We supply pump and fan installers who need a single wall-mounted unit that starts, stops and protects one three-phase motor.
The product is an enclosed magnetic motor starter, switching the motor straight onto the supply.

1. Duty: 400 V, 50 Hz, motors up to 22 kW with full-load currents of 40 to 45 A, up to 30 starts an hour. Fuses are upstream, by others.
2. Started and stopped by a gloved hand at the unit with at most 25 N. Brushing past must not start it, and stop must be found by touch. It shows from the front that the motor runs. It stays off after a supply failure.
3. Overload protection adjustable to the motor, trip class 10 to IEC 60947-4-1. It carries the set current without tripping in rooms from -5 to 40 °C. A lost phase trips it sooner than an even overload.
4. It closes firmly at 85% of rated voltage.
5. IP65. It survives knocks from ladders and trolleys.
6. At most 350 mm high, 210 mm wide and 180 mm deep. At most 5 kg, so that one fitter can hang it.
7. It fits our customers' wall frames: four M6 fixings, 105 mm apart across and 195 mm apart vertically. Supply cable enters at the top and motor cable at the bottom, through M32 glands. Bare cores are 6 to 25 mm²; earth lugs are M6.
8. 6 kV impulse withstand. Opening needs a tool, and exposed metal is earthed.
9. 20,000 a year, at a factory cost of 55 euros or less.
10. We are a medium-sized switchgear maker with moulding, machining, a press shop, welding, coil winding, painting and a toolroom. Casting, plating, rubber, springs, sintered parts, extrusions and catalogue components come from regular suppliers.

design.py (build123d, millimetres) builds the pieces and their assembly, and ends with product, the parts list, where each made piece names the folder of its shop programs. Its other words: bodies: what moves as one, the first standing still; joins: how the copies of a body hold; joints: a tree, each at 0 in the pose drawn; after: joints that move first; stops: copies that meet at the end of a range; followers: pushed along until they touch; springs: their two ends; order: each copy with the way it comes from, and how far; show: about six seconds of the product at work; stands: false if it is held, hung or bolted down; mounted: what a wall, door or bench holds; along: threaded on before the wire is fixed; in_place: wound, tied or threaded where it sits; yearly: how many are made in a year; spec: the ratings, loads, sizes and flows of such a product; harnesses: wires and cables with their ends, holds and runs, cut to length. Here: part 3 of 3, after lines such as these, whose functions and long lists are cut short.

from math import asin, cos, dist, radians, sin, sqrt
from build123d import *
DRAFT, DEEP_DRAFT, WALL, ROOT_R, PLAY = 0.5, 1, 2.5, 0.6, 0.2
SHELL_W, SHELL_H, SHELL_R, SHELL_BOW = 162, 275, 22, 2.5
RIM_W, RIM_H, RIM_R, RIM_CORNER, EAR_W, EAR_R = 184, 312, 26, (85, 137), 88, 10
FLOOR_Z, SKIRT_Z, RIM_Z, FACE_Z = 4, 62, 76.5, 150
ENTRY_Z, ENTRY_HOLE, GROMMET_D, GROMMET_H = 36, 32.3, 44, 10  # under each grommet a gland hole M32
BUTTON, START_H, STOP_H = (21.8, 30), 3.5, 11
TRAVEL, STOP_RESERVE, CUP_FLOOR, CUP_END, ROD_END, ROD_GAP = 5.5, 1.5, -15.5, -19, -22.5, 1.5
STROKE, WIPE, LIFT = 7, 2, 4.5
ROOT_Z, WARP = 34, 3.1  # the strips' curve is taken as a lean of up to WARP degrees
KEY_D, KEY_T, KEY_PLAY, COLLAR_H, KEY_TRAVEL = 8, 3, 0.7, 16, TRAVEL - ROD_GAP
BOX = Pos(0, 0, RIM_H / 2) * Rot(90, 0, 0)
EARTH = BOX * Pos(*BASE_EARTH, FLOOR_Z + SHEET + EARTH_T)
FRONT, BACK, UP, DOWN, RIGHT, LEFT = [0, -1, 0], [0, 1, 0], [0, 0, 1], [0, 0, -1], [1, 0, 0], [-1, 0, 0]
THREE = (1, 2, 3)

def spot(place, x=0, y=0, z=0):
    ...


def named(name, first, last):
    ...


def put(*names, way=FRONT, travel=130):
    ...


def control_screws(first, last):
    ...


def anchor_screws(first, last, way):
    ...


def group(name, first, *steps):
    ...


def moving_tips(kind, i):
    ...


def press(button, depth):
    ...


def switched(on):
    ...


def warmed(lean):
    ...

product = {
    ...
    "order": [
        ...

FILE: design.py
        *[group(f"control {i}", f"Control bridge-{i}", put(*moving_tips("Control", i), way=way)) for i, way in zip(THREE, (BACK, FRONT, FRONT))],
        *[group(f"heater {i}", f"Heater-{i}", put(f"Input link-{i}", way=UP), put(f"Weld tab-{i}")) for i in THREE],
        *[group(f"pole {i}", f"Load terminal-{i}", put(f"Bimetal support-{i}"), put(f"Bimetal-{i}"), put(f"Heater sleeve-{i}"), put(f"@heater {i}"),
                put(f"Terminal box-{i + 6}", way=DOWN), put(f"Terminal screw-{i + 6}")) for i in THREE],
        group("core", "Fixed core-1", put(*named("Core rivet", 1, 2), way=RIGHT), put(*named("Shading ring", 1, 2))),
        group("armature", "Armature-1", put(*named("Core rivet", 3, 4), way=RIGHT)),
        # contactor
        group("coil", "Bobbin-1", {"put": ["Coil-1"], "in_place": "wound"}, {"put": ["Coil tape-1"], "in_place": "wound"},
              put(*named("Coil terminal", 1, 2)), put(*named("Fixing screw", 1, 2), way=BACK)),
        group("carrier", "Carrier-1", put("@armature", way=BACK), put("Armature pin-1", way=RIGHT)),
        group("head", "Contactor housing-1", put(*named("Contact insert", 1, 6)), put(*[f"@fixed {i}" for i in range(1, 7)], "@holding 1", "@holding 2"),
              *anchor_screws(1, 6, FRONT), put(*named("Fixing screw", 3, 4)), put("@carrier", way=BACK), put(*named("Main spring", 1, 3), "Control spring-1", way=UP),
              {"put": ["@main 1", "@main 2", "@main 3", "@control 1"], "path": [[0, PLAY - LIFT, 0], [0, 0, 24], [0, -80, 0]]}),
        *[group(f"chute {i}", f"Arc chute-{i}", put(*named("Arc plate", 3 * i - 2, 3 * i), way=DOWN if i < 4 else UP)) for i in range(1, 7)],
        group("contactor", "Contactor frame-1", put("Core pad-1"), put("@core"), put("@coil"), put("Return spring-1"), put("@head"),
              put(*named("Housing screw", 1, 2)), put(*[f"@chute {i}" for i in range(1, 7)]), *control_screws(1, 4)),
        # relay
        group("relay", "Relay housing-1", put("@pole 1", "@pole 2", "@pole 3"), put(*named("Anchor washer", 1, 6), way=BACK), *anchor_screws(7, 12, BACK),
              put("Control spring-2", "Trip spring-1"), put(*named("Bridge guide", 1, 2)), put("@control 2", "@control 3"),
              put(*[f"@switch {i}" for i in range(1, 5)]), put(*named("Fixing screw", 5, 14)), put("Rocker-1"),
              put("Push slide-1", "Follow slide-1", "Latch-1"), put("Latch spring-1"), put("Differential lever-1", "Setting cam-1", "Stop key-1"),
              put("Dial ring-1"), *control_screws(5, 8), put("Relay lid-1"), put(*named("Fixing screw", 15, 18)), put("Current dial-1")),
        # mounting plate
        group("chassis", "Mounting plate-1", put("Start bracket-1"), put("@contactor", way=LEFT, travel=160),
              {"put": ["@relay"], "path": [[0, -0.5, 0], [0, 0, -130]]}, put(*named("Foot washer", 1, 4)), put(*named("Foot lock washer", 1, 4)), put(*named("Foot screw", 1, 4)),
              put(*named("Terminal screw", 1, 6)), put("Contactor cover-1"), put(*named("Fixing screw", 19, 20)), put("Start block-1", "Start plunger-1"), *control_screws(9, 10)),
        put("@chassis"), put(*named("Flange nut", 1, 4)), put("Flange nut-6"), put("Flange nut-7"),
        # cover
        *[group(f"button {i}", f"Bezel-{i}", put(f"Rod boot-{i}"), put(f"Button spring-{i}"), put(cap), put(f"Push rod-{i}", way=BACK),
                put(f"Bezel gasket-{i}", way=BACK)) for i, cap in ((1, "Start button-1"), (2, "Stop button-1"))],
        group("cover", "Cover-1", put("Earth stud-2", way=BACK), put("Flange nut-5", "Rim gasket-1", way=BACK), put(*named("Stop spacer", 1, 2), "Tie mount-1", way=BACK), put("@button 1"), put("@button 2"),
              put(*named("Bezel clip", 1, 2), way=LEFT, travel=45), put("Lamp seal-1"), put("Lamp-1", "Lamp lens-1"), put("Lamp nut-1", way=BACK)),  # the nut earths the lamp on a masked seat
        put("@cover"), put(*named("Cover washer", 1, 2)), put(*named("Cover screw", 1, 2)),
    ],
    "show": [
        press("start", TRAVEL), *switched(True), press("start", 0), press("stop", TRAVEL), *switched(False), press("stop", 0),  # start and stop
        press("start", TRAVEL), *switched(True), press("start", 0), warmed(WARP), *switched(False),  # an overload trips it
        press("stop", TRAVEL), warmed(0), press("stop", 0),  # reset
    ],
    "stands": False,
    "mounted": ["Base-1"],
    "spec": {
        "size": [RIM_W, FACE_Z + STOP_H, RIM_H], "grams": 3830, "volts": 400, "amps": 50, "hz": 50, "ka": 3, "bil_kv": 6, "watts_lost": 29, "ip": 65,
        "mates": [["Base-1", "gland hole M32", spot(BOX, 0, SHELL_H / 2, ENTRY_Z), UP], ["Base-1", "gland hole M32", spot(BOX, 0, -SHELL_H / 2, ENTRY_Z), DOWN],
                  ["Earth stud-1", "stud M6", spot(EARTH), FRONT]],
        "hot": {copy: heat for name, heat in (("Heater", 145), ("Weld tab", 130), ("Heater sleeve", 120), ("Bimetal", 100)) for copy in named(name, 1, 3)},
        "work": [{"drive": button, "by": "finger", "out": contact, "travel": KEY_TRAVEL} for button, contact in (("start", "start contact"), ("stop", "break"))],
    },
}
